**Background**

A university gait laboratory needs a lower limb walking exoskeleton for volunteers who cannot move their legs but can balance on forearm crutches. It will study how such wearers step over obstacles, which a camera at the waist measures. A small prototype machine shop builds the robots to order, two a year.

**Goals**

- Fit wearers of 1.55 to 1.70 m and up to 80 kg, without new parts for each.
- Give 90 N m for short efforts at hip and knee, and bend a knee by 90° in 1 s.
- Hold a limp leg straight out; it loads the hip like 4.5 kg at the sole.
- Let the hip move from 10° back to 110° forward and the knee bend to 95°, for sitting. With the camera in place, 75° at the hip is enough.
- Let the ankle give 15° toes up and 20° toes down, but keep a limp foot level in the air.
- Walk for 1.2 hours on a charge, at 48 V and a mean draw of 180 W.
- Record the force between each thigh and the machine.

**Constraints**

- Mass under 30 kg with crutches. Width under 850 mm over the legs and their leads, crutches aside.
- The laboratory's camera is 124 x 29 x 26 mm, with a 1/4-20 thread underneath. Its window must sit 100 mm above and 240 mm ahead of the hip axis, tilted 40° down.
- The wearer gets in from a chair with one helper and no tools.
- The wearer must be able to stop the robot without letting go of a crutch, and the helper from behind. The crutch handles are tubes with a 15 mm bore.
- With power lost or stopped, no hip or knee may give way faster than 20° a second under 100 N m.
- Dry indoor use.
- Materials and bought parts up to €20,000 a robot. The shop has one machinist and no money for moulds or patterns.

## Design

**What a joint has to deliver**

I start with the hip. At the longest leg setting the sole is 0.95 m from its axis, so the limp leg asks 4.5 × 9.81 × 0.95 = 42 N m. I estimate another 35 N m for the machine's own leg. That makes about 77 N m, inside the 90 N m peak. For the knee, 90° in 1 s with a smooth start and stop peaks at about 1.5 times the mean, or 135° a second.

A flat outer-rotor motor gives 0.7 N m at 2970 rpm and 1.35 N m at peak. Through a 100:1 strain wave gear at 67% efficiency that is 47 N m continuous, 90 N m peak and 178° a second. The size 20 gear is rated at 52 N m and 107 N m peak, so it covers the motor. Two planetary stages could reach the same ratio, but with backlash, which the wearer would feel at every reversal.

The budget decides how I buy this. Four finished actuators would take most of €20,000, so I buy housed gears and frameless motor kits and make the housing, bell and shaft. All four units are alike, so the machinist sets up once for eight a year. The gear's crossed roller bearing carries the link. The rotor runs in two 6900 ball bearings.

Driving the knee by a belt from the hip would lighten the leg, but every change of thigh length would need another belt. I put a motor at each joint and fix both to the thigh. The drive boards then sit on the thigh between their motors. Only power and CAN leads cross the hip, and one sensor lead crosses the knee.

**Plates outside the leg, cuffs inside them**

The frame has to pass outside the wearer's hips, so the links are flat plates with the joints stacked outboard. Each cuff lies about 110 mm inboard of the link across the joint, and this offset sizes the links more than the joint torque does.

At 90 N m the calf cuff, 207 mm below the knee, pushes with 434 N. With the knee bent square, that force bends the lower thigh link across its thickness by 434 × 0.111 = 48 N m. The link's tongue is 35.9 by 12 mm with two 6 mm holes abreast. That gives 84 MPa across it and 47 MPa in its plane, 131 MPa together. The hole edges run higher; I estimate 200 MPa. 6061-T6 yields at 240, and a margin of 1.2 is too thin for what keeps a wearer up, so this link is milled from 7075-T6, which yields above 400. It needs a load test before anyone wears it.

The other links are 6061-T6, milled. On the waist link's 40 by 10 mm arm the thigh cuff's 530 N puts 89 MPa across it and 58 in its plane, before its screw holes count, so it needs 7075-T6 too. Steel would allow thinner plates, but there is mass to save and plenty of pocketing to do. The tongue slides in a groove of the upper link and four M6 screws lock it. Six positions, 15 mm apart, set the thigh from 355 to 430 mm. The shank works the same way from 350 to 425 mm. Telescoping tubes would adjust more finely, but they need anti-rotation features and offer no flat face for boards and cuffs. At the waist, hole rows move each side 30 mm either way.

The thigh cuff hangs on a bought single-point load cell. The cuff's centre is 170 mm below the hip, so the cell sees 90 / 0.17 = 530 N. The cell is rated at 150 kg, or 1470 N.

Both hips together turn the frame against the trunk with 180 N m. A plate up the back takes this to the shoulder straps, 468 mm above the hips, as 385 N. It is 10 mm thick, laser cut and tapped, and also carries the electronics box, which is bent from 1.5 mm 5052 sheet.

**A foot that stays level without a motor**

An ankle motor would add mass where the hip feels it most. I use springs. Two bronze plungers stand 26 mm before and behind the pin, each on a spring of 25 N/mm compressed by 6 mm. That is 150 N, or 3.9 N m before the ankle leaves level; a limp foot with its plate asks about 1.3 N m. Each plunger seats on its own collar, so the two preloads do not cancel. The range is 20° toes up and 30° down, with stops on the fork's floor.

The fork holds a 14 mm stainless pin on both sides of the link. It stands on an 8 mm plate that the shoe is strapped to, so the wearer's weight goes straight to the floor.

**Getting in, and being let down**

The camera hangs in front of the belly. A single arm would leave the front open, but play at one joint would then swing the camera's aim. Two arms and a cross rail hold it better, though they close a ring round the wearer. So the whole bracket slides off forward after two thumb nuts are slackened, and its lead unplugs. With the camera plugged in, the controller keeps the hips under 85°, because the thigh cuff meets the bracket at about 90°. The arms are printed in PA12, as are the thigh and calf shells: they need grooves and curves, and there is no money for moulds.

A friction brake would hold a joint, at the price of length and mass in all four. I short the motor phases instead. Under 100 N m the motor sees 1 N m, which takes 7.7 A and puts 27 W into the winding. On resistance alone that balances at 27 rad/s, or 15° a second at the joint. It lowers the wearer and does not hold him up.

Mechanical stops at hip and knee act half a degree past each range. Printed nylon struts crush if a drive runs in at full speed, and are then replaced. I estimate 200 to 250 N m in such a blow, over the gear's repeated peak and the 190 or so that such gears bear once. The gear is checked too, but longer, softer struts must first bring the blow down.

The wearer's stop switch is pressed into the left crutch handle's end, beyond the grip's flare. The helper's button is on top of the box. They are in series, in two channels, and either one drops the contactor and brakes the legs while the logic stays on.

A 280 Wh pack rides in the box, which is 100 mm deep to hold it. Each leg has a 20 A fuse for two drives that take 11 A together. The power and CAN leads hang in a loop behind the hip, and the knee's leads have slack for the longest thigh.

**Putting it together**

The waist frame goes first, then the back plate and box. Each thigh is built with its two joints and hung on the waist link by eight M6 screws; shank and foot follow, then cuffs, camera bracket, cable ties and crutches. The outer drive board comes off with four screws. A motor needs the waist or shank link off first, because its long screws enter from inboard.

**Check against the brief**

- Wearer's size: thigh and shank, each about 0.245 of the height, take 380 to 417 mm, inside both ranges of steps. The cuffs come in one size, so their fit is to be tried.
- Torque, 90 N m: not shown. The ratings leave nothing in hand, so a drive is to be measured; if short, it needs a stronger motor. The links are to be load tested.
- Knee speed: met, 178° against 135° a second.
- Limp leg held out: met for short efforts. 77 N m is over the 47 N m continuous rating, so the motor's heat limits the time.
- Hip and knee travel: met, 15° back, 125° forward with the bracket off, and 110° at the knee. With the camera on, 85°.
- Ankle: met, 20° and 30°, and level to 3.9 N m.
- Running time: 280 / 180 = 1.56 h, and 0.8 × 280 / 180 = 1.24 h from a pack that has lost a fifth. Met when new; the worn pack is to be tested, and changed sooner if it falls short. To last that long it must start with 1.2 × 180 / 0.8 = 270 Wh. Thirteen power cells of 5 Ah and 3.6 V reach only 234 Wh, so the pack has two strings of smaller 3 Ah cells: 26 × 3 × 3.6 = 280 Wh.
- Thigh force: met fore and aft, the only direction that the cell reads. The laboratory must say whether that is enough.
- Mass: my budget is 23 kg, but adding up the pieces comes nearer 26. Both are under 30; to be weighed.
- Width: met. Leads reach 350 mm from the middle, 380 at the widest waist, so 760 mm.
- Camera position: met, at 100 mm up, 240 mm ahead and 40° down.
- Getting in without tools: to be tried with a helper. The thumb nuts, buckles and hook-and-loop straps need none.
- Both stops: fitted. The thumb's reach past the grip's flare is to be tried.
- Giving way: not shown. Resistance alone gives 15° a second with a cold winding. A hot one is faster, so this is to be tested. At 120 °C it would reach 15 × 1.39 = 21°, a miss, so the controller ends the walk on straight legs when a winding reaches 70 °C. There it is 15 × 1.20 = 18°, which leaves a little for the magnets, as they weaken with heat. Whether 1.2 hours of walking stays below it is to be tested too. The winding's 0.8 mH, left out here, weakens the braking: with it the sum must be redone, and past 20° each joint needs a brake. The bus feeds the gate drivers, so what holds the short without it must be worked out.
- Indoor use: met. The gears are sealed; the fan-cooled box and the boards are open to dust.
- Cost: not costed; quotes are needed before release. Motor kits, four equal joints, adjustable links and the absence of moulds serve it.

Two weak spots remain. The knees hold the whole weight on one leg, 80 kg and the machine's 26, only to roughly 23° of bend; deeper bends need both legs and the crutches. While one foot is up, the controller keeps the other knee under 15°, where it takes 106 × 9.81 × 0.43 × sin 7.5° = 58 N m. And the gap where the stops work is open, so fingers must be kept out. A printed guard on the waist and shank links must close it, with clearance over the whole travel and a slot for the encoder's lead, too narrow for a finger. At the hip its wall has only 2 mm between the stop lugs and the load cell's mount, so its shape and its fixing are still to be worked out.

**Still open**

The model that follows lacks these changes. Nobody wears the robot before they are in.

- Stop guards
- Longer, softer stop struts
- Waist links of 7075-T6

design.py (build123d, millimetres) builds the pieces and their assembly, and ends with product, the parts list, where each made piece names the folder of its shop programs. Its other words: bodies: what moves as one, the first standing still; joins: how the copies of a body hold; joints: a tree, each at 0 in the pose drawn; after: joints that move first; holds_by: the pair that keeps a setting, or hand, or load; stops: copies that meet at the end of a range; couples: gears, screws, belts and cables; followers: pushed along until they touch; springs: their two ends; cables: drawn only; order: each copy with the way it comes from, and how far; show: about six seconds of the product at work; stands: false if it is held, hung or bolted down; comes_out: pulls right out; beside: lies by the product; carries: the load of its use; yearly: how many are made in a year; spec: the ratings, loads, sizes and flows of such a product; drives: what moves each axis; tools: tool points with their payload; balances: it walks, flies, swims or balances; unit: two parts of one bought reducer or screw. Part 1 of 4:

FILE: design.py
import math
from functools import cache

from build123d import *


# A walking exoskeleton: two driven hips, two driven knees, two sprung ankles. It faces -y; the wearer's left is +x.
# Links and joint parts are drawn with Z pointing outboard and Y up. Angles on a joint count from the top toward the rear.
LEFT, RIGHT = 1, -1
SIDES = {LEFT: "left", RIGHT: "right"}

# ---- Skeleton
HIP_Z, KNEE_Z, ANKLE_Z = 860, 475, 110
LINK_X, LINK_T = 209, 10  # inner face and thickness of the waist and shank links
JOINT_X = LINK_X + LINK_T  # a joint unit's levels count outboard from here
HIP_RANGE, KNEE_RANGE, ANKLE_RANGE = (-15, 125), (0, 110), (-30, 20)
ROW_PITCH = 15  # step of every length adjustment
LEAD = 0.5  # lead-in chamfer
PLAY = 0.02  # off the diameter of a pilot
GLUE_GAP = 0.06  # off the diameter of a bonded seat
PRESS = 0.02  # off the reamed hole of a pressed m6 dowel

# ---- Strain wave gear, housed, size 20
RATIO = 100
GEAR_OUT, GEAR_SEAT, GEAR_BACK, GEAR_PILOT_END = 4, 32, 42, 45
GEAR_BODY_D, GEAR_FLANGE_D, GEAR_PILOT_D, ROLLER_RING_D, OUTPUT_D, OUTPUT_BORE = 72, 93, 56, 70, 54, 14
GEAR_PCD, OUTPUT_PCD, BOLT_START = 82, 32, 22.5
CAM_FROM, CAM_TO = 29, 49  # hub of the wave generator
CLOCK_DOWEL, CLOCK_D, CLOCK_L = (0, 22), 4, 14

# ---- Motor
HOUSING_END, HOUSING_POCKET, POCKET_FLOOR = 63, (19, 35), 49
NOTCH_W, NOTCH_R, NOTCH_FLOOR, NOTCH_FILLET = 13, 37, 44, 3.5
VENT_D, VENT_LEVEL, VENT_ANGLES = 4, 53, (45, 135, 225, 315)
SHAFT_D, BEARING_D, BEARING_W, SLEEVE_D, SLEEVE_L = 10, 22, 6, 12, 7  # 6900 bearings
BEARING_LEVELS = (CAM_TO + SLEEVE_L, CAM_TO + 2 * SLEEVE_L + BEARING_W)
BEARING_END = BEARING_LEVELS[1] + BEARING_W
SEAL_LEVEL, SEAL_W, CIRCLIP_D, CIRCLIP_GROOVE = 50, 4, 23, 1.1  # DIN 472 groove for a 22 bore
O_RING_CORD, GLAND_D, GLAND_DEPTH = 1.5, 60, 1.15
STATOR_D, STATOR_BORE, STATOR_LEVEL, STATOR_L, STATOR_TEETH, COLLAR_D = 79, 30, 68.5, 8, 18, 34
ROTOR_D, ROTOR_FROM, ROTOR_TO, BELL_T = 90, 66, 83, 3
MAGNET_D, MAGNET_BORE, MAGNET_LEVEL, MAGNET_L = 87, 79.6, 67.5, 10
BELL_VENT_D, BELL_VENTS, BELL_VENT_PCD, BELL_PCD, HEAD_D, HEAD_T = 5, 18, 60, 19, 26, 3.5  # the vents are too small for a finger
KEY_W, KEY_L, KEY_LEVEL, KEYWAY_DEPTH = 3, 14, 39, 1.8  # DIN 6885 A key
END_WASHER_D, END_WASHER_T = 13, 2
PCB_T, TAB_W, TAB_R = 1.6, 36, 78
TAB_PLATE_T, TAB_PLATE_ROOT, TAB_PLATE_PLAY, TAB_PLATE_SCREWS = 5, 31, 0.5, [(-9, 39), (9, 39)]  # its root is let into the housing
TAB_PLATE_LEVEL, HEAD_SUNK = HOUSING_END - TAB_PLATE_T, 0.5  # its screws' heads stay clear of the board
TAB_SINK_D = round(2.24 * 3 + 2 * HEAD_SUNK, 2)
RIM_SCREW, TAB_SCREWS = (0, -38), [(0, 38), (-13.5, 73), (13.5, 73)]
SENSOR_SCREWS = [RIM_SCREW, *TAB_SCREWS]
STATOR_LEADS, LEAD_PITCH, PHASE_PITCH, PHASE_HOLE = (0, 23), 9, 4.2, 1.8
STATOR_PINS = [(STATOR_LEADS[0] + LEAD_PITCH * k, STATOR_LEADS[1]) for k in (-1, 0, 1)]
STATOR_PIN_D, STATOR_PIN_END, SOCKET_D, SOCKET_L, SOCKET_HOLE = 1.5, 59, 2.6, 7, 2.7  # the windings plug into the sensor board
PHASE_PLUG, SENSOR_PLUG, PHASE_PLUG_H, SENSOR_PLUG_H = (0, 68), (0, 53), 24, 14
TAB_SLOTS = [(PHASE_PLUG, 20, 6), (SENSOR_PLUG, 24, 6)]  # room for the plugs' pins
GUARD_FROM, GUARD_PLAY, GUARD_WALL, GUARD_GAP, GUARD_END_T = 55, 0.4, 1.6, 3, 3  # the cap over each hip's rotor
GUARD_SCREW_LEVEL, GUARD_SCREW_ANGLES, GUARD_THREAD = 59, (35, 145, 215, 325), 5.5
GUARD_VENT, GUARD_VENTS, GUARD_VENT_R = (16, 3), 18, 34
GUARD_R = (GEAR_FLANGE_D + GUARD_PLAY) / 2 + GUARD_WALL

# ---- Output spacer, absolute encoder, stops
SPACER_D, SPACER_LIP, ENCODER_D = 64, 0.8, 72
PLUG_END, PLUG_GROOVE, PLUG_GROOVE_W, PLUG_RING_BORE = 15, 10.5, 2, 11.5  # the pilot seals the gear's bore
READ_HEAD_W, READ_HEAD_R, READ_HEAD_SEAT = 20, (36.6, 47.5), 7
READ_HEAD_SCREWS = [(-5.5, 42.5), (5.5, 42.5)]
READ_HEAD_ANGLE = {"hip": 180, "knee": -45}
STOP_W, STOP_R, STOP_T = 24, (43, 68), 11
STOP_SCREWS, STOP_APEX, STOP_WEDGE = [(-6, 63), (6, 63)], 40.5, 38  # the buffer's struts stand on the block's wedge
BLOCK_PIN_D, BLOCK_PIN_L, BLOCK_PIN_R = 8, 20, 52.5  # takes the blow from the stop block to its link
STOP_LUG, STOP_LUG_R, STOP_MARGIN = (23, 10.6, 16), 41.8, 0.5  # a strut meets its lug this many degrees past the range
STOP_LUG_ANGLES = {"hip": (90, -135), "knee": (180, 0)}  # each between two gear screws
STOP_PIN_D, STOP_PIN_L, STOP_PINS = 8, 30, [(-5.5, STOP_LUG_R), (5.5, STOP_LUG_R)]  # both lie in the line of the blow
RANGES = {"hip": HIP_RANGE, "knee": KNEE_RANGE}
STOP_ANGLE = {joint: (sum(STOP_LUG_ANGLES[joint]) + sum(ends)) / 2 for joint, ends in RANGES.items()}  # the knee's lies behind the gear
# A nylon strut holds the drive's 90 N m and crushes from 150. It takes the rotor's 12 J at full speed in 4 degrees at the knee and 5 at the hip, at
# 200 N m or less; with the motor still pushing, in 6 and 7 degrees, at 250. The lugs' dowels bear 290 N m. A crushed buffer is changed.
STRUT_W, STRUT_H, BUFFER_WALL, BUFFER_THREAD = 8, 9, 2, 5

# ---- Thigh and shank links
RING_D, RING_T, BLEND_R = 96, 15, 20
RING_LEVEL = GEAR_SEAT - RING_T
THIGH_X = JOINT_X + RING_LEVEL
CHANNEL_W, GROOVE_W, TONGUE_W = 50, 36, 35.9
THIGH_T, THIGH_STEP, THIGH_END, THIGH_GROOVE_END, THIGH_TONGUE = 19, 98, 288, 92, 260
THIGH_TONGUE_T = 12  # the calf cuff lies inboard, so the knee also twists the tongue and bends it across its thickness
THIGH_SCREWS = [(x, -279 + 2 * ROW_PITCH * k) for x in (-9, 9) for k in range(2)]  # below the drives, where a key reaches them
THIGH_ROW = [(x, HIP_Z - KNEE_Z + y + ROW_PITCH * k) for x, y in THIGH_SCREWS[::2] for k in range(-2, 6)]
TONGUE_WINDOW = (222, 58, 20)  # its middle, length and width, beyond the row of holes
DISC_HOLE_D, DISC_HOLE_R, DISC_HOLE_ANGLES = 10, 34, (45, 90, 135, 180, 225, 270, 315)
SHANK_TONGUE, LUG_TOP, LUG_SHOULDER, LUG_RISE, LUG_DROP, LUG_RIM = 267, -20, 70, 30, 15, 6
ANKLE_LINK_T, ANKLE_CHANNEL_T, ANKLE_CHANNEL, ANKLE_GROOVE_END, ANKLE_LINK_W = 8, 16, (72, 230), 80, 42
CHANNEL_WINDOW = (124, 64, 18)  # its middle, length and width, below the screws
SHANK_SCREWS = [(0, 215 - ROW_PITCH * k) for k in range(4)]
SHANK_ROW = [(0, ANKLE_Z - KNEE_Z + SHANK_SCREWS[0][1] - ROW_PITCH * k) for k in range(-1, 8)]  # six lengths, 350 to 425
IMU_SIZE, IMU_HOLES, THIGH_IMU_Y, SHANK_IMU_Y = (32, 40, 9), (-14, 14), -72, -91

# ---- Ankle and foot
UPRIGHT_X, UPRIGHT_T, UPRIGHT_FOOT_T, UPRIGHT_FOOT_H, UPRIGHT_W = 199, 26, 29, 21, 100
FORK_W, FORK_FLOOR, CHEEK_TOP, UPRIGHT_WAIST = 11, -19, 19, 78
UPRIGHT_WINDOW, LUG_WINDOW = (-53, 26, 42), (44, -75, 28, 22)  # their middles, widths and heights
FORK_LEVEL = LINK_X + ANKLE_LINK_T / 2 - UPRIGHT_X
END_PLAY, BUSH_D, BUSH_L, BUSH_FLANGE_D = 0.1, 16, 3.8, 30
BUSH_FLANGE_T = (FORK_W - ANKLE_LINK_T - END_PLAY) / 2
PIN_D, PIN_HEAD_D, PIN_HEAD_T, PIN_FLATS, PIN_SEAT, PIN_THREAD, PIN_RELIEF = 14, 20, 3, 17, 3.5, 11, 2.5
PIN_SHANK = UPRIGHT_T - PIN_SEAT + END_PLAY
EAR_DROP, EAR_TOP, NOSE_R, STOP_FACE = 5, 16, 12, (38, UPRIGHT_W / 2)  # the link's ears meet the fork's floor over this span
PLUNGER_X, PLUNGER_D, PLUNGER_PLAY, COLLAR_RIM, PLUNGER_TAIL, SPRING_BORE = 26, 10, 0.05, 2, 6, 18
# 25 N/mm: the foot stays level up to 3.9 N m either way, and gives 1 degree for each further 0.3 N m
SPRING_D, SPRING_WIRE, SPRING_COILS, SPRING_FREE, SPRING_FITTED = 17, 3, 12, 69, 63
DRILL_CONE = math.tan(math.radians(31))  # rise of a drill's point
TREAD_T, PLATE_T = 6, 8
SOLE_Z = TREAD_T + PLATE_T
SOLE = [(80, 88, 52), (80, -204, 58), (208, -204, 60), (218, -120, 80), (215, -76, 40),
        (228, -53, 6), (228, 53, 6), (197, 56, 4), (197, 88, 26)]  # corners with their radii
SOLE_HOLE_D, STRAP_SLOT_W, ARCH = 24, 8, (148, -44, 96, 64)  # the tread is cut away under the arch
SOLE_ROWS = {-166: (111, 143, 175), -134: (127, 159), -102: (127, 159), -70: (103, 135), -38: (103, 135), -6: (135,), 22: (103, 151), 54: (111, 167)}  # y: x
UPRIGHT_SCREWS, UPRIGHT_THREAD = [(213, y) for y in (-42, 0, 42)], 13
HEEL, HEEL_R, HEEL_WALL, HEEL_FLOOR, HEEL_H, HEEL_FRONT, HEEL_LOW = (138, 28), 56, 3, 4, 105, -34, 22
HEEL_SCREWS = [(108, -15), (168, -15), (138, 55)]
FOOT_X, WEB_T, TOE_STRAP_R, TOE_FOOT = 143, 2, 48, 22
TOE_STRAPS = {"instep": (-98, 15, 82), "toe": (-130, 40, 66)}  # y, width, height of the crown
TOE_LAP, BUCKLE_ANGLE, BUCKLE_HALF, BUCKLE_BAR_D, BUCKLE_TURN_R, INSTEP_TAILS = 70, 50, 12, 3.8, 2, (40, 20)  # angles from the crown
TOE_SCREW_X = TOE_STRAP_R - 13

# ---- Cuffs
CELL_SIZE, CELL_HOLES, CELL_Z, CELL_X = (30, 22, 130), (15, 106), 744, 214  # single-point load cell, 106 x 15 pattern
MOUNT_T, MOUNT_H, MOUNT_W, MOUNT_FLANGE_T, MOUNT_SINK = 20, 25, 50, 6.5, 5.5
MOUNT_TAPS = [(y, z) for y in (-18, 18) for z in (-7, 7)]
MOUNT_REACH = THIGH_X - CELL_X
THIGH_CUFF_X, THIGH_SHELL_R, THIGH_SHELL_Z, THIGH_SHELL_ARC = 102, 88, (638, 743), 170
THIGH_BORE_R, THIGH_BORE_SHIFT, SHELL_SCREW_SEAT = 81, 1, 80  # the wall is 7 at the tips and 8 at the mount
SLOT_ANGLE, SLOT_W, SLOTS_Z = 76, 5, [(648, 705), (712, 733)]  # a bridge at the strap's edge ties the bar to the shell
STRAP_T, THIGH_STRAP_Z, STRAP_TURN_R, STRAP_TURN_W, STRAP_STEP_R, THIGH_STRAP_LAP = 2, (651, 702), 2, 8.5, 20, 65
TAPE_T, TAPE_EDGE, THIGH_HOOK_ARC, SHANK_LOOP_ARC = 1, 2, 50, 90  # hook tape and loop tape, pressed together
PILE = 2 * TAPE_T
THIGH_PAD_T, THIGH_PAD_Z, THIGH_PAD_ARC = 4, (642, 738), 120
WRAP = [(THIGH_SHELL_R, 651), (THIGH_SHELL_R, 638), (78, 612), (70, 574)]  # radius at each height
WRAP_LAP = (235, 70)  # where its end starts, and how far it laps
CALF, CALF_SHELL_R, CALF_SHELL_T, CALF_SHELL_Z, CALF_SHELL_ARC = (131, -5), 73, 4, (218, 325), 176
CALF_PAD_T, CALF_PAD_Z, CALF_PAD_ARC, SHANK_STRAP_Z, SHANK_STRAP_LAP = 8, (222, 357), 200, (220, 315), 60
CALF_RIVET_ANGLES, RIVET_HOLE = (70, 110), 4.1
BRACKET_T, BRACKET_H, BRACKET_Z, BRACKET_Y = 15.9, 26, 405, 79
BRACKET_GROOVE, GROOVE_DEPTH, BRACKET_END_H, BRACKET_END_L = 16, 3, 48, 6  # its end is let into the shank link's lug
BRACKET_SCREWS, BRACKET_THREAD, SPINE_W, SPINE_WINDOW = (-7, 7), 15, 28, (14, 86)
BOSS_Z, BOSS_H = (209, 326), 16  # the strap passes between the shell's two bosses
BOSS_R, CALF_FLARE = 62, (22, 55)  # each boss runs out into the shell as a rib, and the edges rise to it between these half widths
CALF_SCREWS = [(z, x) for z in BOSS_Z for x in (-7, 7)]

# ---- Drive stack on each thigh
DRIVE_SIZE, DRIVE_Z, CARRIER_T = (76, 104), 670, 2.5
DRIVE_HOLES = [(x, y) for x in (-33, 33) for y in (-47, 47)]
CARRIER_POSTS = [(x, y) for x in (-12, 12) for y in (-8, 45)]
CARRIER_WINDOW, CARRIER_WINDOWS, KNEE_LEAD_D, LEAD_TIE_X = (50, 26), (18.5, -29), 7, 16  # the knee motor's lead is tied to the lower bar
POST_L, SHORT_POST_L, STACK_POST_L, STUD_L = 15, 8, 18, 5
CARRIER_X = THIGH_X + THIGH_T + POST_L
KNEE_LEAD_Z = DRIVE_Z - (DRIVE_SIZE[1] + KNEE_LEAD_D) / 2
DRIVE_X = {"knee": CARRIER_X + CARRIER_T + SHORT_POST_L}
DRIVE_X["hip"] = DRIVE_X["knee"] + PCB_T + STACK_POST_L
# Each socket's mouth and the way that it faces
DRIVE_SOCKETS = {"supply": (40, 34.5, 0), "link": (38, 14, 0), "motor": (38, -29, 0), "can 1": (-23, 52, 90), "can 2": (-10, 52, 90), "cell": (2, 52, 90),
                 "encoder": (-38, 14, 180), "sensors": (-38, -16, 180), "can 3": (-38, -36, 180)}

# ---- Waist
WAIST_OUTLINE = [(-18, 0, 0), (-18, 128, 12), (10, 142, 20), (162, 142, 6), (162, 102, 6), (78, 102, 50), (22, 0, 0)]
WAIST_WINDOW = (46, 117, 24, 26)  # its middle, width and height, ahead of the narrow arm that the thigh cuff bends and twists
BEAM_Z, BEAM_H, BEAM_L, BEAM_T, BACK_Y = 982, 40, 300, 12, 135
CORNER_T, CORNER_FRONT, CORNER_END = 15, 92, 62
CORNER_SCREWS, CORNER_THREAD, WEB_ANCHOR_Y = [(y, z) for y in (102, 151) for z in (-11, 11)], 12, 116
BEAM_SCREWS = [(z, x) for z in (-11, 11) for x in (105, 135)]
CORNER_ROW = [(z, x + ROW_PITCH * k) for z, x in BEAM_SCREWS[::2] for k in range(-2, 5)]
BACK_W, BACK_T, BACK_TOP, STRAP_ANCHOR = 240, 10, 1345, (70, 1328)  # the plate takes both hips' torque to the trunk
BACK_SCREWS = [(x, z) for x in (-45, 45) for z in (-10, 10)]
BACK_WINDOWS = [(-56, 50, 100, 80), (58, 46, 84, 84), (-25, -68, 140, 76), (0, 139, 96, 54), (0, -143, 70, 26)]  # x, y, width, height
BACK_PAD = (240, 280, 20)
SHOULDER = [(STRAP_ANCHOR[0], BACK_Y - BACK_T - 2.5, 1340, 36, 4), (88, 112, 1374, 54, 9), (114, 70, 1400, 62, 10), (133, 10, 1402, 64, 10),
            (143, -45, 1372, 62, 10), (146, -82, 1315, 60, 10), (144, -96, 1260, 54, 10), (148, -80, 1198, 38, 9),
            (156, -54, 1152, 30, 5)]  # x, y, z, width, thickness

# ---- Electronics box, seen from behind about its middle
BOX_Z, BOX_W, BOX_H, BOX_D, BOX_T, BOX_LIP = 1165, 236, 290, 100, 1.5, 18
LID_T = 1
BOX_SCREWS = [(x, y) for x in (-108, 108) for y in (-118, 116)]
LID_SCREWS = [(x, y) for x in (-100, 100) for y in (-134, 134)]
BATTERY, BATTERY_SIZE, BATTERY_PLUG, PLUG_L = (-25, -68), (160, 75, 70), (31, 32.5), 12
CLAMP_W, CLAMP_FOOT, BATTERY_PAD, BATTERY_PAD_FITTED = 60, 14, (50, 40, 3), 2
BATTERY_POSTS = [(BATTERY[0] + way * (BATTERY_SIZE[0] / 2 + BATTERY_PAD_FITTED + 3), BATTERY[1] + y) for way in (-1, 1) for y in (-15, 15)]
CLAMP_SCREWS = [(BATTERY[0] + x, BATTERY[1] + y) for x in (-20, 20) for y in (-50, 50)]
CONTACTOR, CONTACTOR_D, CONTACTOR_H, CONTACTOR_EARS = (86, -65), 40, 50, (-27, 27)
COMPUTER, COMPUTER_SIZE = (-56, 50), (103, 90, 35)
COMPUTER_EARS = [(x, y) for x in (-35, 35) for y in (-51, 51)]
COMPUTER_PORTS, PORT_LEVEL, PORT_L = {"supply": ((51.5, 32), 0), "serial": ((51.5, 14), 0)}, 22, 4
USB_PORT, USB_PLUG = (10, -45), (16, 14, 24)  # the camera lead's USB-A plug is angled toward the lid
POWER_BOARD, POWER_SIZE, POWER_LAMP = (58, 46), (104, 110), (-16, 36)
RESISTOR, RESISTOR_SIZE, RESISTOR_EARS, RESISTOR_EAR_T = (72, 113.5), (50, 16, 16), [(-20, -10.7), (20, 10.7)], 2.5
PIPE_D, PIPE_L, CHARGE_SOCKET = 3, 88, (25, 30)
POWER_HOLES = [(x, y) for x in (-47, 47) for y in (-50, 50)]
POWER_SOCKETS = {"battery": (45, -18.4), "contactor in": (32, -46), "contactor out": (11, -46), "power left": (-33, -49), "power right": (-11, -49),
                 "switch": (34.5, -12), "resistor": (-45, -33), "coil": (46, 36), "stop": (36, 49), "grip": (22, 49), "fan": (11.5, 49), "computer": (2, 48),
                 "serial": (-24, 49), "can left": (-46, 5), "can right": (-46, -12)}
PANEL_LEVEL, FAN_X, FAN_SIZE, FAN_T, FAN_PITCH, STOP_BUTTON_X, MAIN_SWITCH_X = 40, -60, 60, 15, 50, 25, 80
GLAND_LEVEL, GLAND_X = 77, {"power left": -92, "can left": -56, "camera": -18, "grip": 18, "can right": 56, "power right": 92}
GLAND_THREAD, GLAND_HOLE, GLAND_IN, GLAND_OUT = 20, 20.3, 10, 24  # the hole passes an XT60 or USB plug

# ---- Camera and its bracket
CAMERA_Z, CAMERA_AHEAD, CAMERA_TILT, CAMERA_SIZE = 960, 240, 40, (124, 29, 26)
ARM_Z, ARM_H, ARM_T, ARM_R, ARM_END = 966, 34, 11, 70, 31
BLOCK_W, BLOCK_H, BLOCK_Y, BLOCK_SCREWS, THUMB_Y, BLOCK_DIMPLE = 26, 26, (-18, 32), (-11, 25), 7, (5, 3, 8)  # the dimple's diameter, depth and level
RIB_W, RIB_H, RIB_PLAY, RIB_RISE, LIP_W = 10, 4, 0.6, 3, 5  # with the rib off centre, the arm's lip lets it on one way up only
ARM_LEAD, FLARE_L, BOLT_RECESS, BOLT_HEAD, BOLT_NECK, BOLT_L = 3, 8, 2, (13, 3), (5, 4), 50
RAIL, RAIL_L, RAIL_Y, RAIL_SCREWS, RAIL_BORE = 20, 176, -190, (38, 52), 4.2  # 20 series profile, slot 6; the arms can move 30 either way
RAIL_SLOT = [(3.1, 10), (3.1, 8.2), (5.5, 8.2), (5.5, 6.6), (2.8, 3.9)]
CLIP_W, CLIP_TOP, SHELF_T, SHELF_L = 22, 11, 5.5, 22

# ---- Forearm crutches
CRUTCH_TUBE_D, CRUTCH_LEG_D, CRUTCH_GRIP, CRUTCH_COLLAR, CRUTCH_BEND, CRUTCH_ARM, CRUTCH_PITCH, CRUTCH_TIP_R = 22, 19, 915, 357, 10, 325, 25, 19
CRUTCH_POSE = {LEFT: ((538, -463, 0), (360, -50, 790), 3), RIGHT: ((-614, -501, 0), (-370, -70, 790), 3)}
HANDLE_END, HANDLE_BORE, GRIP_END, GRIP_MOUTH = -120, 15, -125, 22
STOP_COLLAR_D, STOP_COLLAR_L, STOP_KEY_D, STOP_KEY_SUNK = 28, 10, 19, 1.5  # the thumb stop, in the left grip's end
STOP_SPIGOT_L, STOP_RIB_PITCH = 22, 9
CORD_D, CORD_GRIP_D, CUFF_CAP = 3, 6, 6  # its cord runs up inside the tube and leaves by the cuff's cap

# ---- Cable ties, and the places (d, along the link's width, out of its thickness) of the leads at a tie's corner
TIE_W, TIE_T, THIGH_TIE_Z, WAIST_TIE_X = 3.6, 1.1, (742, 602), 172
POWER_LEAD_D = 8  # 2 x 2.5 mm2
BUNDLE = {"power": (POWER_LEAD_D, -4, 4), "can": (4, 2, -3), "lead": (4.5, 2.25, -7.4), "grip": (3, -9.5, 1.5)}

PITCH = {3: 0.5, 4: 0.7, 5: 0.8, 6: 1, 8: 1.25}
CLEAR = {3: 3.4, 4: 4.5, 5: 5.5, 6: 6.6, 8: 9}
CAP_HEAD = {3: 5.5, 4: 7, 5: 8.5, 6: 10}
BUTTON_HEAD = {3: (5.7, 1.65), 4: (7.6, 2.2), 5: (9.5, 2.75), 6: (10.5, 3.3)}
WASHER = {4: (12, 1), 5: (15, 1.2), 6: (12, 1.6), 8: (16, 1.6)}  # the large series on webbing, the normal one on metal
BELOW, ABOVE = (Align.CENTER, Align.CENTER, Align.MAX), (Align.CENTER, Align.CENTER, Align.MIN)
ALONG_X = Plane.YZ  # points are (y, z), levels are x
ALONG_Y = Plane(origin=(0, 0, 0), x_dir=(0, 0, 1), z_dir=(0, 1, 0))  # points are (z, x), levels are y


# ======== Patterns and features

def polar(r, angle):
    """A point on a joint, by its angle from the top."""
    return r * math.sin(math.radians(angle)), r * math.cos(math.radians(angle))


def circle_of(pcd, count, start=0):
    return [polar(pcd / 2, start + 360 * k / count) for k in range(count)]


def swung(points, angle):
    """Points drawn at the top of a joint, swung round by that angle."""
    c, s = math.cos(math.radians(angle)), math.sin(math.radians(angle))
    return [(x * c + y * s, y * c - x * s) for x, y in points]


def shifted(points, by):
    return [(x + by[0], y + by[1]) for x, y in points]


GEAR_BOLTS, OUTPUT_BOLTS, BELL_BOLTS = circle_of(GEAR_PCD, 8, BOLT_START), circle_of(OUTPUT_PCD, 8, BOLT_START), circle_of(BELL_PCD, 4, 45)
MOUNT_SCREWS = shifted(MOUNT_TAPS, (0, CELL_Z + CELL_HOLES[1] / 2 - HIP_Z))
POWER_POSTS = shifted(POWER_HOLES, POWER_BOARD)
BOX_TAPS = {4: BOX_SCREWS + CLAMP_SCREWS + shifted(COMPUTER_EARS, COMPUTER) + shifted([(0, y) for y in CONTACTOR_EARS], CONTACTOR),
            3: POWER_POSTS + BATTERY_POSTS + shifted(RESISTOR_EARS, RESISTOR)}


def for_both_legs(points, *angles):
    """A thigh link serves either leg, so it has the holes of both."""
    return [p for angle in sorted({side * a % 360 for side in SIDES for a in angles}) for p in swung(points, angle)]


def revolved(profile, points=((0, 0),), plane=Plane.XY, mode=Mode.ADD):
    """Adds or cuts a (radius, level) profile round each point."""
    face = Face(Wire.make_polygon([(r, 0, z) for r, z in profile]))
    with Locations(plane), Locations(*points):
        add(Solid.revolve(face, 360, Axis.Z), mode=mode)


def rod(d, z0, z1, points=((0, 0),), plane=Plane.XY, mode=Mode.ADD):
    with Locations(plane.offset(min(z0, z1))), Locations(*points):
        Cylinder(d / 2, abs(z1 - z0), align=ABOVE, mode=mode)


def drill(d, z0, z1, points=((0, 0),), plane=Plane.XY):
    rod(d, z0, z1, points, plane, Mode.SUBTRACT)


def tap(d, z0, z1, points, plane=Plane.XY):
    """A blind thread from its mouth z0 to z1, and the tap drill's hole beyond it."""
    drill(d, z0, z1, points, plane)
    drill(d - PITCH[d], z1, z1 + math.copysign(2.5 * PITCH[d], z1 - z0), points, plane)


def countersink(d, top_d, z, way, points=((0, 0),), plane=Plane.XY, clear=0.5):
    """A 90 degree cone on a hole of d whose mouth is at z; way is +1 or -1, into the piece."""
    revolved([(0, z - way * clear), (top_d / 2, z - way * clear), (top_d / 2, z), (d / 2, z + way * (top_d - d) / 2), (0, z + way * (top_d - d) / 2)],
             points, plane, Mode.SUBTRACT)


def seat(d, z0, z1, points=((0, 0),)):
    """A through hole that fits, with a lead-in at both ends."""
    drill(d, z0, z1, points)
    countersink(d, d + 2 * LEAD, z0, 1, points)
    countersink(d, d + 2 * LEAD, z1, -1, points)


def ring_profile(bore, d, z0, z1, c=0.2):
    a, b = bore / 2, d / 2
    return [(a, z0 + c), (a + c, z0), (b - c, z0), (b, z0 + c), (b, z1 - c), (b - c, z1), (a + c, z1), (a, z1 - c)]


def outline(corners):
    """A face through (x, y, radius) corners."""
    with BuildSketch(mode=Mode.PRIVATE) as shape:
        add(Face(Wire.make_polygon([c[:2] for c in corners])))
        for x, y, r in corners:
            if r:
                fillet(shape.vertices().sort_by_distance((x, y, 0))[0], r)
    return shape.sketch


def blend(shape, radius):
    """Rounds the corners where a link's arms meet its ring."""
    fillet([v for v in shape.vertices() if abs(math.hypot(v.X, v.Y) - RING_D / 2) < 0.01 and abs(v.Y) > 0.01], radius)


def band(start, heading, moves, t):
    """The section of a bent strip. It lies left of its path; a move is a length, or a bend (angle, inside radius) to the left."""
    at, way, faces = Vector(*start), Vector(1, 0).rotate(Axis.Z, heading), ([], [])
    for move in moves:
        across = way.rotate(Axis.Z, 90)
        if isinstance(move, tuple):
            angle, r = move
            centre = at + across * (r + t if angle > 0 else -r)
            for edges, p in zip(faces, (at, at + across * t)):
                edges.append(Edge.make_three_point_arc(*(centre + (p - centre).rotate(Axis.Z, angle * f) for f in (0, 0.5, 1))))
            at, way = centre + (at - centre).rotate(Axis.Z, angle), way.rotate(Axis.Z, angle)
        else:
            for edges, p in zip(faces, (at, at + across * t)):
                edges.append(Edge.make_line(p, p + way * move))
            at += way * move
    ends = [Edge.make_line(faces[0][k] @ f, faces[1][k] @ f) for k, f in ((0, 0), (-1, 1))]
    return Face(Wire(faces[0] + faces[1] + ends))


def bent(strip, plane, z0, z1):
    """Adds a bent strip (start, heading, moves, thickness), drawn in that plane, from z0 to z1."""
    extrude(plane.offset(z0) * band(*strip), z1 - z0, dir=plane.z_dir)


def arc_strip(r_out, t, middle, arc):
    """A strip rolled about the origin."""
    first = math.radians(middle - arc / 2)
    return (r_out * math.cos(first), r_out * math.sin(first)), middle - arc / 2 + 90, [(arc, r_out - t)], t


def step_out(r0, r1, bend_r, t):
    """The straight and the bend that take a strap's path from radius r0 out to r1, where it laps on itself after a flat of t."""
    straight = math.sqrt((r1 - bend_r) ** 2 + t ** 2 - (r0 - bend_r) ** 2)
    return straight, math.degrees(math.atan2(straight, r0 - bend_r) + math.atan2(t, r1 - bend_r))


def radial(angle, z):
    """A plane whose normal points away from the Z axis."""
    a = math.radians(angle)
    return Plane(origin=(0, 0, z), x_dir=(0, 0, 1), z_dir=(math.cos(a), math.sin(a), 0))


# ======== Joint unit: four alike

def make_circular_spline():
    with BuildPart() as spline:
        body, flange, pilot = GEAR_BODY_D / 2 - PLAY / 2, GEAR_FLANGE_D / 2, GEAR_PILOT_D / 2 - PLAY / 2
        revolved([(30, RING_LEVEL), (body - LEAD, RING_LEVEL), (body, RING_LEVEL + LEAD), (body, GEAR_SEAT), (flange - LEAD, GEAR_SEAT),
                  (flange, GEAR_SEAT + LEAD), (flange, GEAR_BACK - LEAD), (flange - LEAD, GEAR_BACK), (pilot, GEAR_BACK),
                  (pilot, GEAR_PILOT_END), (25.7, GEAR_PILOT_END), (25.7, 33), (30, 29)])
        drill(CLEAR[5], GEAR_SEAT, GEAR_BACK, GEAR_BOLTS)
    return spline.part


def make_roller_ring():
    """Outer ring of the crossed roller bearing, with its rollers and seal."""
    with BuildPart() as ring:
        r, inner = ROLLER_RING_D / 2, OUTPUT_D / 2 + 0.05
        revolved([(inner, 5), (r - LEAD, 5), (r, 5 + LEAD), (r, 10.7), (r - 0.3, 11), (r, 11.3), (r, RING_LEVEL), (inner, RING_LEVEL),
                  (inner, 13), (inner - 2, 11), (inner, 9)])
    return ring.part


def make_output_flange():
    with BuildPart() as flange:
        r, bore = OUTPUT_D / 2, OUTPUT_BORE / 2
        revolved([(bore + LEAD, GEAR_OUT), (r, GEAR_OUT), (r, 9), (r - 2, 11), (r, 13), (r, RING_LEVEL), (bore, RING_LEVEL), (bore, GEAR_OUT + LEAD)])
        drill(6, GEAR_OUT, GEAR_OUT + 11, OUTPUT_BOLTS)
        drill(CLOCK_D - PRESS, GEAR_OUT, GEAR_OUT + 5, [CLOCK_DOWEL])
    return flange.part


def make_flexspline():
    with BuildPart() as cup:
        z = RING_LEVEL
        revolved([(8, z), (16, z), (16, z + 2), (24.5, z + 2), (25.4, z + 3), (25.4, 33), (25.65, 34), (25.65, 43), (25, 43), (25, z + 3.2),
                  (24.3, z + 2.4), (16, z + 2.4), (16, z + 4), (8, z + 4)])
    return cup.part


def make_wave_generator():
    with BuildPart() as cam:
        r = SHAFT_D / 2 + 0.01
        revolved([(r, CAM_FROM), (10.5, CAM_FROM), (10.5, 32), (17, 32), (17, 34), (20, 34), (20, 35.5), (23, 35.5), (23, 34), (24.95, 34),
                  (24.95, 42), (23, 42), (23, 40.5), (20, 40.5), (20, 42), (10.5, 42), (10.5, CAM_TO), (r + 0.3, CAM_TO), (r, CAM_TO - 0.3)])
        with Locations((0, SHAFT_D / 2 - 0.3, CAM_FROM)):
            Box(KEY_W + 0.02, 3.4, CAM_TO - CAM_FROM, align=ABOVE, mode=Mode.SUBTRACT)
    return cam.part


def housing_profile():
    """From the gear's face round the outside to the bearing tube's end, then back through the bore."""
    r, tube, bore, pilot = GEAR_FLANGE_D / 2, (STATOR_BORE - GLUE_GAP) / 2, BEARING_D / 2, GEAR_PILOT_D / 2
    end, gland, floor = BEARING_END + 1, GEAR_BACK + GLAND_DEPTH, GEAR_PILOT_END + 0.5
    outside = [(r - LEAD, GEAR_BACK), (r, GEAR_BACK + LEAD), (r, HOUSING_END - LEAD), (r - LEAD, HOUSING_END), (COLLAR_D / 2, HOUSING_END),
               (COLLAR_D / 2, STATOR_LEVEL), (tube, STATOR_LEVEL), (tube, end - LEAD), (tube - LEAD, end)]
    inside = [(9.5, end), (9.5, BEARING_END), (bore, BEARING_END), (bore, SEAL_LEVEL + LEAD), (bore + LEAD, SEAL_LEVEL), (13, SEAL_LEVEL), (13, floor),
              (pilot, floor), (pilot, gland + 0.3), (pilot + 0.3, gland), (GLAND_D / 2, gland), (GLAND_D / 2, GEAR_BACK)]
    return outside, inside


def make_motor_housing():
    with BuildPart() as housing:
        outside, inside = housing_profile()
        revolved(outside + inside)
        drill(CIRCLIP_D, BEARING_LEVELS[0] - CIRCLIP_GROOVE, BEARING_LEVELS[0])
        with BuildSketch(Plane.XY.offset(POCKET_FLOOR)):  # air space behind the sensor board
            Circle(HOUSING_POCKET[1])
            Circle(HOUSING_POCKET[0], mode=Mode.SUBTRACT)
        extrude(amount=HOUSING_END - POCKET_FLOOR, mode=Mode.SUBTRACT)
        with BuildSketch(Plane.XY.offset(NOTCH_FLOOR)):
            with PolarLocations(NOTCH_R + 10, 2):
                RectangleRounded(20, NOTCH_W, NOTCH_FILLET)
        extrude(amount=HOUSING_END - NOTCH_FLOOR, mode=Mode.SUBTRACT)
        for angle in VENT_ANGLES:
            drill(VENT_D, HOUSING_POCKET[1] - 2, GEAR_FLANGE_D / 2 + 1, plane=radial(angle, VENT_LEVEL))
        tap(5, GEAR_BACK, GEAR_BACK + 11.5, GEAR_BOLTS)
        tap(3, HOUSING_END, HOUSING_END - 6, [RIM_SCREW])
        with Locations((0, HOUSING_POCKET[0] + 1, TAB_PLATE_LEVEL)):
            Box(TAB_W + TAB_PLATE_PLAY, TAB_R, TAB_PLATE_T, align=(Align.CENTER, Align.MIN, Align.MIN), mode=Mode.SUBTRACT)
        tap(3, TAB_PLATE_LEVEL, TAB_PLATE_LEVEL - 8, TAB_PLATE_SCREWS)
        for angle in GUARD_SCREW_ANGLES:
            tap(3, GEAR_FLANGE_D / 2, GEAR_FLANGE_D / 2 - GUARD_THREAD, [(0, 0)], radial(angle, GUARD_SCREW_LEVEL))
    return housing.part


def make_tab_plate():
    """It backs the sensor board's tab, and takes a pull on the plugs to the housing."""
    with BuildPart() as plate:
        with BuildSketch(Plane.XY.offset(TAB_PLATE_LEVEL)):
            with Locations((0, TAB_PLATE_ROOT)):
                RectangleRounded(TAB_W, TAB_R - TAB_PLATE_ROOT, 3, align=(Align.CENTER, Align.MIN))
            for at, length, width in TAB_SLOTS:
                with Locations(at):
                    SlotOverall(length, width, mode=Mode.SUBTRACT)
        extrude(amount=TAB_PLATE_T)
        drill(3, TAB_PLATE_LEVEL, HOUSING_END, TAB_SCREWS)
        drill(CLEAR[3], TAB_PLATE_LEVEL, HOUSING_END, TAB_PLATE_SCREWS)
        countersink(CLEAR[3], TAB_SINK_D, HOUSING_END, -1, TAB_PLATE_SCREWS)
    return plate.part


def make_rotor_cap():
    """It keeps the wearer's forearm and sleeve, the crutch and the cords off a hip's rotor"""
    bore, roof = GUARD_R - GUARD_WALL, ROTOR_TO + GUARD_GAP
    with BuildPart() as cap:
        revolved([(0, roof), (bore, roof), (bore, GUARD_FROM + LEAD), (bore + LEAD, GUARD_FROM), (GUARD_R, GUARD_FROM), (GUARD_R, roof + GUARD_END_T),
                  (0, roof + GUARD_END_T)])
        fillet(cap.edges().filter_by(GeomType.CIRCLE).group_by(Axis.Z)[-1], 2.5)
        with Locations((0, 0, GUARD_FROM)):
            Box(TAB_W + 5, TAB_R, ROTOR_FROM + LEAD - GUARD_FROM, align=(Align.CENTER, Align.MIN, Align.MIN), mode=Mode.SUBTRACT)
        with BuildSketch(Plane.XY.offset(roof)):
            with PolarLocations(GUARD_VENT_R, GUARD_VENTS):
                SlotOverall(*GUARD_VENT)
        extrude(amount=GUARD_END_T, mode=Mode.SUBTRACT)
        for angle in GUARD_SCREW_ANGLES:
            drill(CLEAR[3], bore - 1, GUARD_R + 1, plane=radial(angle, GUARD_SCREW_LEVEL))
    return cap.part


def make_stator():
    with BuildPart() as stator:
        with BuildSketch(Plane.XY.offset(STATOR_LEVEL)):
            Circle(STATOR_D / 2)
            Circle(STATOR_BORE / 2, mode=Mode.SUBTRACT)
            with PolarLocations(32, STATOR_TEETH, start_angle=180 / STATOR_TEETH):
                Rectangle(18, 1.6, mode=Mode.SUBTRACT)
        extrude(amount=STATOR_L)
        with Locations((0, 0, STATOR_LEVEL + STATOR_L / 2)), PolarLocations(30.5, STATOR_TEETH):
            Box(12, 6.4, STATOR_L + 4)  # coils
        with Locations((*STATOR_LEADS, STATOR_LEVEL)):
            Box(2 * LEAD_PITCH + 4, 4, 2, align=BELOW)  # terminal strip
        rod(STATOR_PIN_D, STATOR_PIN_END, STATOR_LEVEL, STATOR_PINS)
    return stator.part


def make_phase_socket():
    """Soldered into the sensor board at the bench; its spring fingers grip a pin of the stator."""
    with BuildPart() as receptacle:
        r, bore = SOCKET_D / 2, STATOR_PIN_D / 2
        revolved([(0, -SOCKET_L), (r, -SOCKET_L), (r, 0), (r + 0.4, 0), (r + 0.4, 0.5), (bore + 0.5, 0.5), (bore, 0), (bore, 0.5 - SOCKET_L), (0, 0.5 - SOCKET_L)])
    return receptacle.part


def make_magnet_ring():
    with BuildPart() as ring:
        revolved(ring_profile(MAGNET_BORE, MAGNET_D - GLUE_GAP, MAGNET_LEVEL, MAGNET_LEVEL + MAGNET_L))
    return ring.part


def bell_profile():
    r, seat_r, back, stop = ROTOR_D / 2, MAGNET_D / 2, ROTOR_TO - BELL_T, MAGNET_LEVEL + MAGNET_L
    outside = [(r, ROTOR_FROM), (r, ROTOR_TO - 1), (r - 1, ROTOR_TO)]
    inside = [(SHAFT_D / 2, ROTOR_TO), (SHAFT_D / 2, back + LEAD), (SHAFT_D / 2 + LEAD, back), (seat_r - 1.5, back), (seat_r - 1.5, stop),
              (seat_r, stop), (seat_r, ROTOR_FROM + LEAD), (seat_r + LEAD, ROTOR_FROM)]
    return outside, inside


def make_rotor_bell():
    with BuildPart() as bell:
        outside, inside = bell_profile()
        revolved(outside + inside)
        drill(BELL_VENT_D, ROTOR_TO - BELL_T, ROTOR_TO, circle_of(BELL_VENT_PCD, BELL_VENTS))
        drill(CLEAR[3], ROTOR_TO - BELL_T, ROTOR_TO, BELL_BOLTS)
        countersink(CLEAR[3], 2.24 * 3, ROTOR_TO, -1, BELL_BOLTS)
    return bell.part


SHAFT_THREAD = 9.5
SHAFT_END = CAM_FROM + 0.5  # short of the cam's face, so that the washer clamps the whole stack


def shaft_profile():
    r, back, pilot = SHAFT_D / 2, ROTOR_TO - BELL_T, (SHAFT_D - PLAY) / 2
    return [(r - LEAD, SHAFT_END), (r, SHAFT_END + LEAD), (r, BEARING_END), (6.5, BEARING_END), (6.5, back - HEAD_T), (HEAD_D / 2, back - HEAD_T),
            (HEAD_D / 2, back), (pilot, back), (pilot, ROTOR_TO - LEAD), (pilot - LEAD, ROTOR_TO)]


def make_rotor_shaft():
    with BuildPart() as shaft:
        revolved([(0, SHAFT_END), *shaft_profile(), (0, ROTOR_TO)])
        tap(4, SHAFT_END, SHAFT_END + SHAFT_THREAD, [(0, 0)])
        drill(3, ROTOR_TO - BELL_T - HEAD_T, ROTOR_TO - BELL_T, BELL_BOLTS)
        with BuildSketch(ALONG_Y.offset(SHAFT_D / 2 - KEYWAY_DEPTH)):
            with Locations((KEY_LEVEL, 0)):
                SlotOverall(KEY_L, KEY_W)
        extrude(amount=KEY_W, mode=Mode.SUBTRACT)
    return shaft.part


def make_key():
    with BuildPart() as key:
        with BuildSketch(ALONG_Y.offset(SHAFT_D / 2 - KEYWAY_DEPTH)):
            with Locations((KEY_LEVEL, 0)):
                SlotOverall(KEY_L, KEY_W)
        extrude(amount=KEY_W)
    return key.part


SLEEVE = (SHAFT_D + 0.02, SLEEVE_D, 0, SLEEVE_L)  # bore, diameter, from, to
BEARING_SPACER = (19, BEARING_D - 0.1, 0, SLEEVE_L)
END_WASHER = (CLEAR[4], END_WASHER_D, 0, END_WASHER_T)


def make_sleeve():
    """Hardened and ground. One parts the bearings' inner rings, one runs in the lip seal."""
    with BuildPart() as sleeve:
        revolved(ring_profile(*SLEEVE))
    return sleeve.part


def make_bearing_spacer():
    with BuildPart() as spacer:
        revolved(ring_profile(*BEARING_SPACER))
    return spacer.part


def make_end_washer():
    with BuildPart() as washer:
        revolved(ring_profile(*END_WASHER))
    return washer.part


def make_bearing_inner_ring():
    with BuildPart() as ring:
        rod(13.8, 0, BEARING_W)
        drill(SHAFT_D, 0, BEARING_W)
    return ring.part


def make_bearing_outer_ring():
    with BuildPart() as ring:
        r, w = BEARING_D / 2, BEARING_W
        revolved([(6.95, 0.3), (9.2, 0.3), (9.2, 0), (r, 0), (r, w), (9.2, w), (9.2, w - 0.3), (6.95, w - 0.3)])
    return ring.part


def make_circlip():
    with BuildPart() as clip:
        with BuildSketch():
            Circle(CIRCLIP_D / 2)
            with Locations((0, 0.4)):
                Circle(9.4, mode=Mode.SUBTRACT)
            with Locations((0, 10)):
                Rectangle(6, 6, mode=Mode.SUBTRACT)
        extrude(amount=-1)
    return clip.part

def make_lip_seal():
    with BuildPart() as seal:
        r, lip = BEARING_D / 2, SLEEVE_D / 2
        revolved([(r, 0), (r, SEAL_W), (lip + 0.8, SEAL_W), (lip, 1.4), (lip, 0.8), (lip + 1.4, 0.8), (lip + 1.8, 3), (r - 1.2, 3), (r - 1.2, 0)])
    return seal.part


def make_o_ring(bore):
    with BuildPart() as ring:
        Torus((bore + O_RING_CORD) / 2, O_RING_CORD / 2)
    return ring.part


def make_sensor_board():
    with BuildPart() as board:
        with BuildSketch() as shape:
            Circle(ROTOR_D / 2)
            Rectangle(TAB_W, TAB_R, align=(Align.CENTER, Align.MIN))
            fillet([v for v in shape.vertices() if v.Y > 1], 3)
            Circle(COLLAR_D / 2 + 0.2, mode=Mode.SUBTRACT)
        extrude(amount=PCB_T)
        drill(3.2, 0, PCB_T, SENSOR_SCREWS)
        drill(PHASE_HOLE, 0, PCB_T, shifted([(PHASE_PITCH * (k - 1.5), 0) for k in range(4)], PHASE_PLUG))
        drill(SOCKET_HOLE, 0, PCB_T, STATOR_PINS)
    return board.part


def make_plug(width, depth, height):
    """A keyed header with its latched plug in it."""
    with BuildPart() as plug:
        Box(width, depth, height * 0.55, align=ABOVE)
        Box(width - 1.6, depth - 1.6, height, align=ABOVE)
        with Locations((0, depth / 2, height * 0.4)):
            Box(4, 3, height * 0.5, align=ABOVE)
    return plug.part


def spacer_profile():
    pilot, rim = (OUTPUT_BORE - PLAY) / 2, (SPACER_D - GLUE_GAP) / 2
    return [(pilot - LEAD, -5), (pilot, -5 + LEAD), (pilot, 0), (rim + 2, 0), (rim + 2, SPACER_LIP), (rim, SPACER_LIP), (rim, GEAR_OUT - LEAD),
            (rim - LEAD, GEAR_OUT), (pilot, GEAR_OUT), (pilot, PLUG_END - LEAD), (pilot - LEAD, PLUG_END)]


def make_output_spacer():
    """Centres the link on the gear, carries the encoder ring and, with its O-ring, keeps the grease in the gear's bore."""
    with BuildPart() as spacer:
        revolved([(0, -5), *spacer_profile(), (0, PLUG_END)])
        root, end = OUTPUT_BORE / 2 - GLAND_DEPTH, PLUG_GROOVE + PLUG_GROOVE_W
        revolved([(root, PLUG_GROOVE), (OUTPUT_BORE, PLUG_GROOVE), (OUTPUT_BORE, end), (root, end)], mode=Mode.SUBTRACT)
        drill(CLEAR[6], 0, GEAR_OUT, OUTPUT_BOLTS)
        drill(CLOCK_D + 0.2, 0, GEAR_OUT, [CLOCK_DOWEL])
    return spacer.part


def make_encoder_ring():
    with BuildPart() as ring:
        revolved(ring_profile(SPACER_D, ENCODER_D, SPACER_LIP, GEAR_OUT + 0.4))
    return ring.part


def make_read_head():
    with BuildPart() as head:
        with BuildSketch(Plane.XY.offset(SPACER_LIP)):
            with Locations((0, sum(READ_HEAD_R) / 2)):
                RectangleRounded(READ_HEAD_W, READ_HEAD_R[1] - READ_HEAD_R[0], 2)
        extrude(amount=RING_LEVEL - SPACER_LIP)
        drill(CLEAR[3], 0, RING_LEVEL, READ_HEAD_SCREWS)
        drill(6, 0, READ_HEAD_SEAT, READ_HEAD_SCREWS)
    return head.part


def on_wedge(x):
    """The point of the stop block's wedge that lies so far from its middle."""
    return x, STOP_APEX + x / math.tan(math.radians(STOP_WEDGE))


def block_outline():
    tip = (STOP_R[0] - STOP_APEX) * math.tan(math.radians(STOP_WEDGE))
    half = [(*on_wedge(tip), 0), (*on_wedge(STOP_W / 2), 1), (STOP_W / 2, STOP_R[1], 1)]
    return outline(half + [(-x, y, r) for x, y, r in reversed(half)])


def make_stop_block():
    with BuildPart() as block:
        extrude(block_outline(), STOP_T, dir=OUT)
        drill(5, 0, STOP_T, STOP_SCREWS)
        seat(BLOCK_PIN_D - PRESS, 0, STOP_T, [(0, BLOCK_PIN_R)])
        tap(3, STOP_R[1], STOP_R[1] - BUFFER_THREAD, [(STOP_T / 2, 0)], ALONG_Y)
    return block.part


def stop_buffer(joint):
    """A frame round the stop block, with a strut on each flank of the wedge. At its end of the range a strut stands square on its lug."""
    lug = STOP_LUG_ANGLES[joint][0] + RANGES[joint][0] - STOP_MARGIN - STOP_ANGLE[joint]
    face, near, far = -STOP_LUG[0] / 2, STOP_LUG_R - STRUT_W / 2, STOP_LUG_R + STRUT_W / 2
    side, top, slope = STOP_W / 2 + BUFFER_WALL, STOP_R[1] + BUFFER_WALL, math.tan(math.radians(lug))
    drop = BUFFER_WALL / math.sin(math.radians(STOP_WEDGE))
    with BuildPart() as buffer:
        with BuildSketch():
            Polygon(*shifted([on_wedge(STOP_W / 3), on_wedge(side)], (0, -drop)), (side, top), (0, top), (0, BLOCK_PIN_R), align=None)
            fillet([v for v in vertices() if v.X > side - 0.01], BUFFER_WALL)
        extrude(amount=STOP_T)
        with BuildSketch(Plane.XY.offset(STOP_T - STRUT_H)):
            Polygon(*swung([(face, near), (face, far), (-far * slope, far), (-near * slope, near)], lug), align=None)
        extrude(amount=STRUT_H)
        mirror(about=Plane.YZ)
        extrude(block_outline(), STOP_T, dir=OUT, mode=Mode.SUBTRACT)
        drill(CLEAR[3], STOP_R[1], top, [(STOP_T / 2, 0)], ALONG_Y)
    return buffer.part


def make_hip_buffer():
    return stop_buffer("hip")


def make_knee_buffer():
    return stop_buffer("knee")


def make_stop_lug():
    """It shares a blow between two dowels in the thigh's ring."""
    with BuildPart() as lug:
        with BuildSketch():
            with Locations((0, STOP_LUG_R)):
                RectangleRounded(*STOP_LUG[:2], 1)
        extrude(amount=STOP_LUG[2])
        seat(STOP_PIN_D - PRESS, 0, STOP_LUG[2], STOP_PINS)
    return lug.part


# ======== Links

def gear_seat(joint):
    """Bore, bolt circle, stop holes and read head threads of a thigh ring."""
    seat(GEAR_BODY_D, 0, RING_T)
    drill(CLEAR[5], 0, RING_T, GEAR_BOLTS)
    seat(STOP_PIN_D - PRESS, 0, RING_T, for_both_legs(STOP_PINS, *STOP_LUG_ANGLES[joint]))
    tap(3, 0, 7.5, for_both_legs(READ_HEAD_SCREWS, READ_HEAD_ANGLE[joint]))


def output_seat(joint):
    """Pilot, dowel, sunk bolt circle, lightening holes and stop block holes of a waist or shank link."""
    stop = swung(STOP_SCREWS, STOP_ANGLE[joint])
    seat(OUTPUT_BORE, 0, LINK_T)
    seat(CLOCK_D, 0, LINK_T, [CLOCK_DOWEL])
    seat(BLOCK_PIN_D, 0, LINK_T, [polar(BLOCK_PIN_R, STOP_ANGLE[joint])])
    drill(CLEAR[6], 0, LINK_T, OUTPUT_BOLTS)
    drill(11, 0, 6.5, OUTPUT_BOLTS)
    drill(CLEAR[5], 0, LINK_T, stop)
    drill(9.5, 0, 5.5, stop)
    drill(DISC_HOLE_D, 0, LINK_T, [polar(DISC_HOLE_R, a) for a in DISC_HOLE_ANGLES if abs(a - STOP_ANGLE[joint]) > 20])


def make_upper_thigh_link():
    with BuildPart() as link:
        with BuildSketch() as shape:
            Circle(RING_D / 2)
            Rectangle(CHANNEL_W, THIGH_END, align=(Align.CENTER, Align.MAX))
            blend(shape, BLEND_R)
            fillet(shape.vertices().group_by(Axis.Y)[0], 3)
        extrude(amount=THIGH_T)
        with Locations((0, -THIGH_STEP, RING_T)):
            Box(2 * RING_D, 2 * RING_D, THIGH_T, align=(Align.CENTER, Align.MIN, Align.MIN), mode=Mode.SUBTRACT)
        with BuildSketch():  # the lower link slides in this groove
            with Locations((0, -THIGH_GROOVE_END)):
                RectangleRounded(GROOVE_W, THIGH_END, 7, align=(Align.CENTER, Align.MAX))
        extrude(amount=THIGH_TONGUE_T, mode=Mode.SUBTRACT)
        gear_seat("hip")
        drill(CLEAR[6], 0, THIGH_T, THIGH_SCREWS)
        drill(CLEAR[5], 0, RING_T, MOUNT_SCREWS)
        drill(9.5, RING_T - MOUNT_SINK, RING_T, MOUNT_SCREWS)
        tap(3, RING_T, RING_T - 6.5, [(0, THIGH_IMU_Y + y) for y in IMU_HOLES])
        drill(3, THIGH_TONGUE_T, THIGH_T, shifted(CARRIER_POSTS, (0, DRIVE_Z - HIP_Z)))
    return link.part


def make_lower_thigh_link():
    with BuildPart() as link:
        with BuildSketch() as shape:
            Circle(RING_D / 2)
            Rectangle(TONGUE_W, THIGH_TONGUE, align=(Align.CENTER, Align.MIN))
            blend(shape, BLEND_R)
            fillet(shape.vertices().group_by(Axis.Y)[-1], 8)
            with Locations((0, TONGUE_WINDOW[0])):
                SlotOverall(*TONGUE_WINDOW[1:], rotation=90, mode=Mode.SUBTRACT)
        extrude(amount=RING_T)
        with Locations((0, RING_D / 2 + 4, THIGH_TONGUE_T)):
            Box(RING_D, THIGH_TONGUE, RING_T, align=(Align.CENTER, Align.MIN, Align.MIN), mode=Mode.SUBTRACT)
        gear_seat("knee")
        drill(6, 0, THIGH_TONGUE_T, THIGH_ROW)
    return link.part


@cache
def make_waist_link_left():
    with BuildPart() as link:
        with BuildSketch() as shape:
            add(outline(WAIST_OUTLINE))
            Circle(RING_D / 2)
            blend(shape, 8)
            with Locations(WAIST_WINDOW[:2]):
                RectangleRounded(*WAIST_WINDOW[2:], 10, mode=Mode.SUBTRACT)
        extrude(amount=LINK_T)
        output_seat("hip")
        drill(CLEAR[6], 0, LINK_T, shifted(CORNER_SCREWS, (0, BEAM_Z - HIP_Z)))
        drill(CLEAR[5], 0, LINK_T, [(y, ARM_Z - HIP_Z) for y in BLOCK_SCREWS] + [(THUMB_Y, ARM_Z + RIB_RISE - HIP_Z)])
    return link.part


def make_waist_link_right():
    return mirror(make_waist_link_left(), Plane.YZ)


LUG_HOLES = [(BRACKET_Y, BRACKET_Z - KNEE_Z + z) for z in BRACKET_SCREWS]


@cache
def make_shank_link_left():
    with BuildPart() as link:
        with BuildSketch() as shape:
            Circle(RING_D / 2)
            Rectangle(TONGUE_W, SHANK_TONGUE, align=(Align.CENTER, Align.MAX))
            low, high = (BRACKET_Z - KNEE_Z + way * (BRACKET_END_H / 2 + 3) for way in (-1, 1))
            end = BRACKET_Y + BRACKET_GROOVE / 2 + LUG_RIM  # a lug behind the knee carries the stop block and the calf bracket
            add(outline([(0, low - LUG_DROP, 0), (end, low, 3), (end, high + 3, 6), (LUG_SHOULDER, LUG_TOP, 20), (0, LUG_TOP + LUG_RISE, 0)]))
            blend(shape, 8)
            fillet([v for v in shape.vertices() if abs(v.X - TONGUE_W / 2) < 0.01 and v.Y > -SHANK_TONGUE + 1], 8)
            fillet(shape.vertices().group_by(Axis.Y)[0], 8)
            with Locations(LUG_WINDOW[:2]):
                RectangleRounded(*LUG_WINDOW[2:], 10, mode=Mode.SUBTRACT)
        extrude(amount=LINK_T)
        output_seat("knee")
        drill(6, 0, LINK_T, SHANK_ROW)
        with Locations((BRACKET_Y, 0, 0)):
            Box(BRACKET_GROOVE, 2 * SHANK_TONGUE, GROOVE_DEPTH, align=ABOVE, mode=Mode.SUBTRACT)
        drill(CLEAR[6], 0, LINK_T, LUG_HOLES)
        drill(3, 0, LINK_T, [(0, SHANK_IMU_Y + y) for y in IMU_HOLES])
    return link.part


def make_shank_link_right():
    return mirror(make_shank_link_left(), Plane.YZ)


TOE_DOWN, TOE_UP = (abs(end) for end in ANKLE_RANGE)
NOSE_X = (-FORK_FLOOR - EAR_DROP * math.cos(math.radians(TOE_DOWN))) / math.sin(math.radians(TOE_DOWN))


def ear(angle):
    """An ear of the ankle link, from its round nose outward. At that angle its stop face lies flat on the fork's floor."""
    inner, outer = swung([(x, FORK_FLOOR) for x in STOP_FACE], -angle)
    relief = swung([(STOP_FACE[0] - 7, FORK_FLOOR)], -TOE_DOWN)[0]
    toe = [(*relief, 3.2), (*inner, 1)] if angle < TOE_DOWN else []
    return [(NOSE_X, -EAR_DROP, NOSE_R), *toe, (*outer, 1), (outer[0], EAR_TOP, 5)]


def plunger_stroke(angle):
    """How far an ear's nose has pressed its plunger down at that angle."""
    centre = (NOSE_X - NOSE_R * math.tan(math.radians(TOE_DOWN / 2)), NOSE_R - EAR_DROP)
    return round(centre[1] - swung([centre], angle)[0][1], 2)
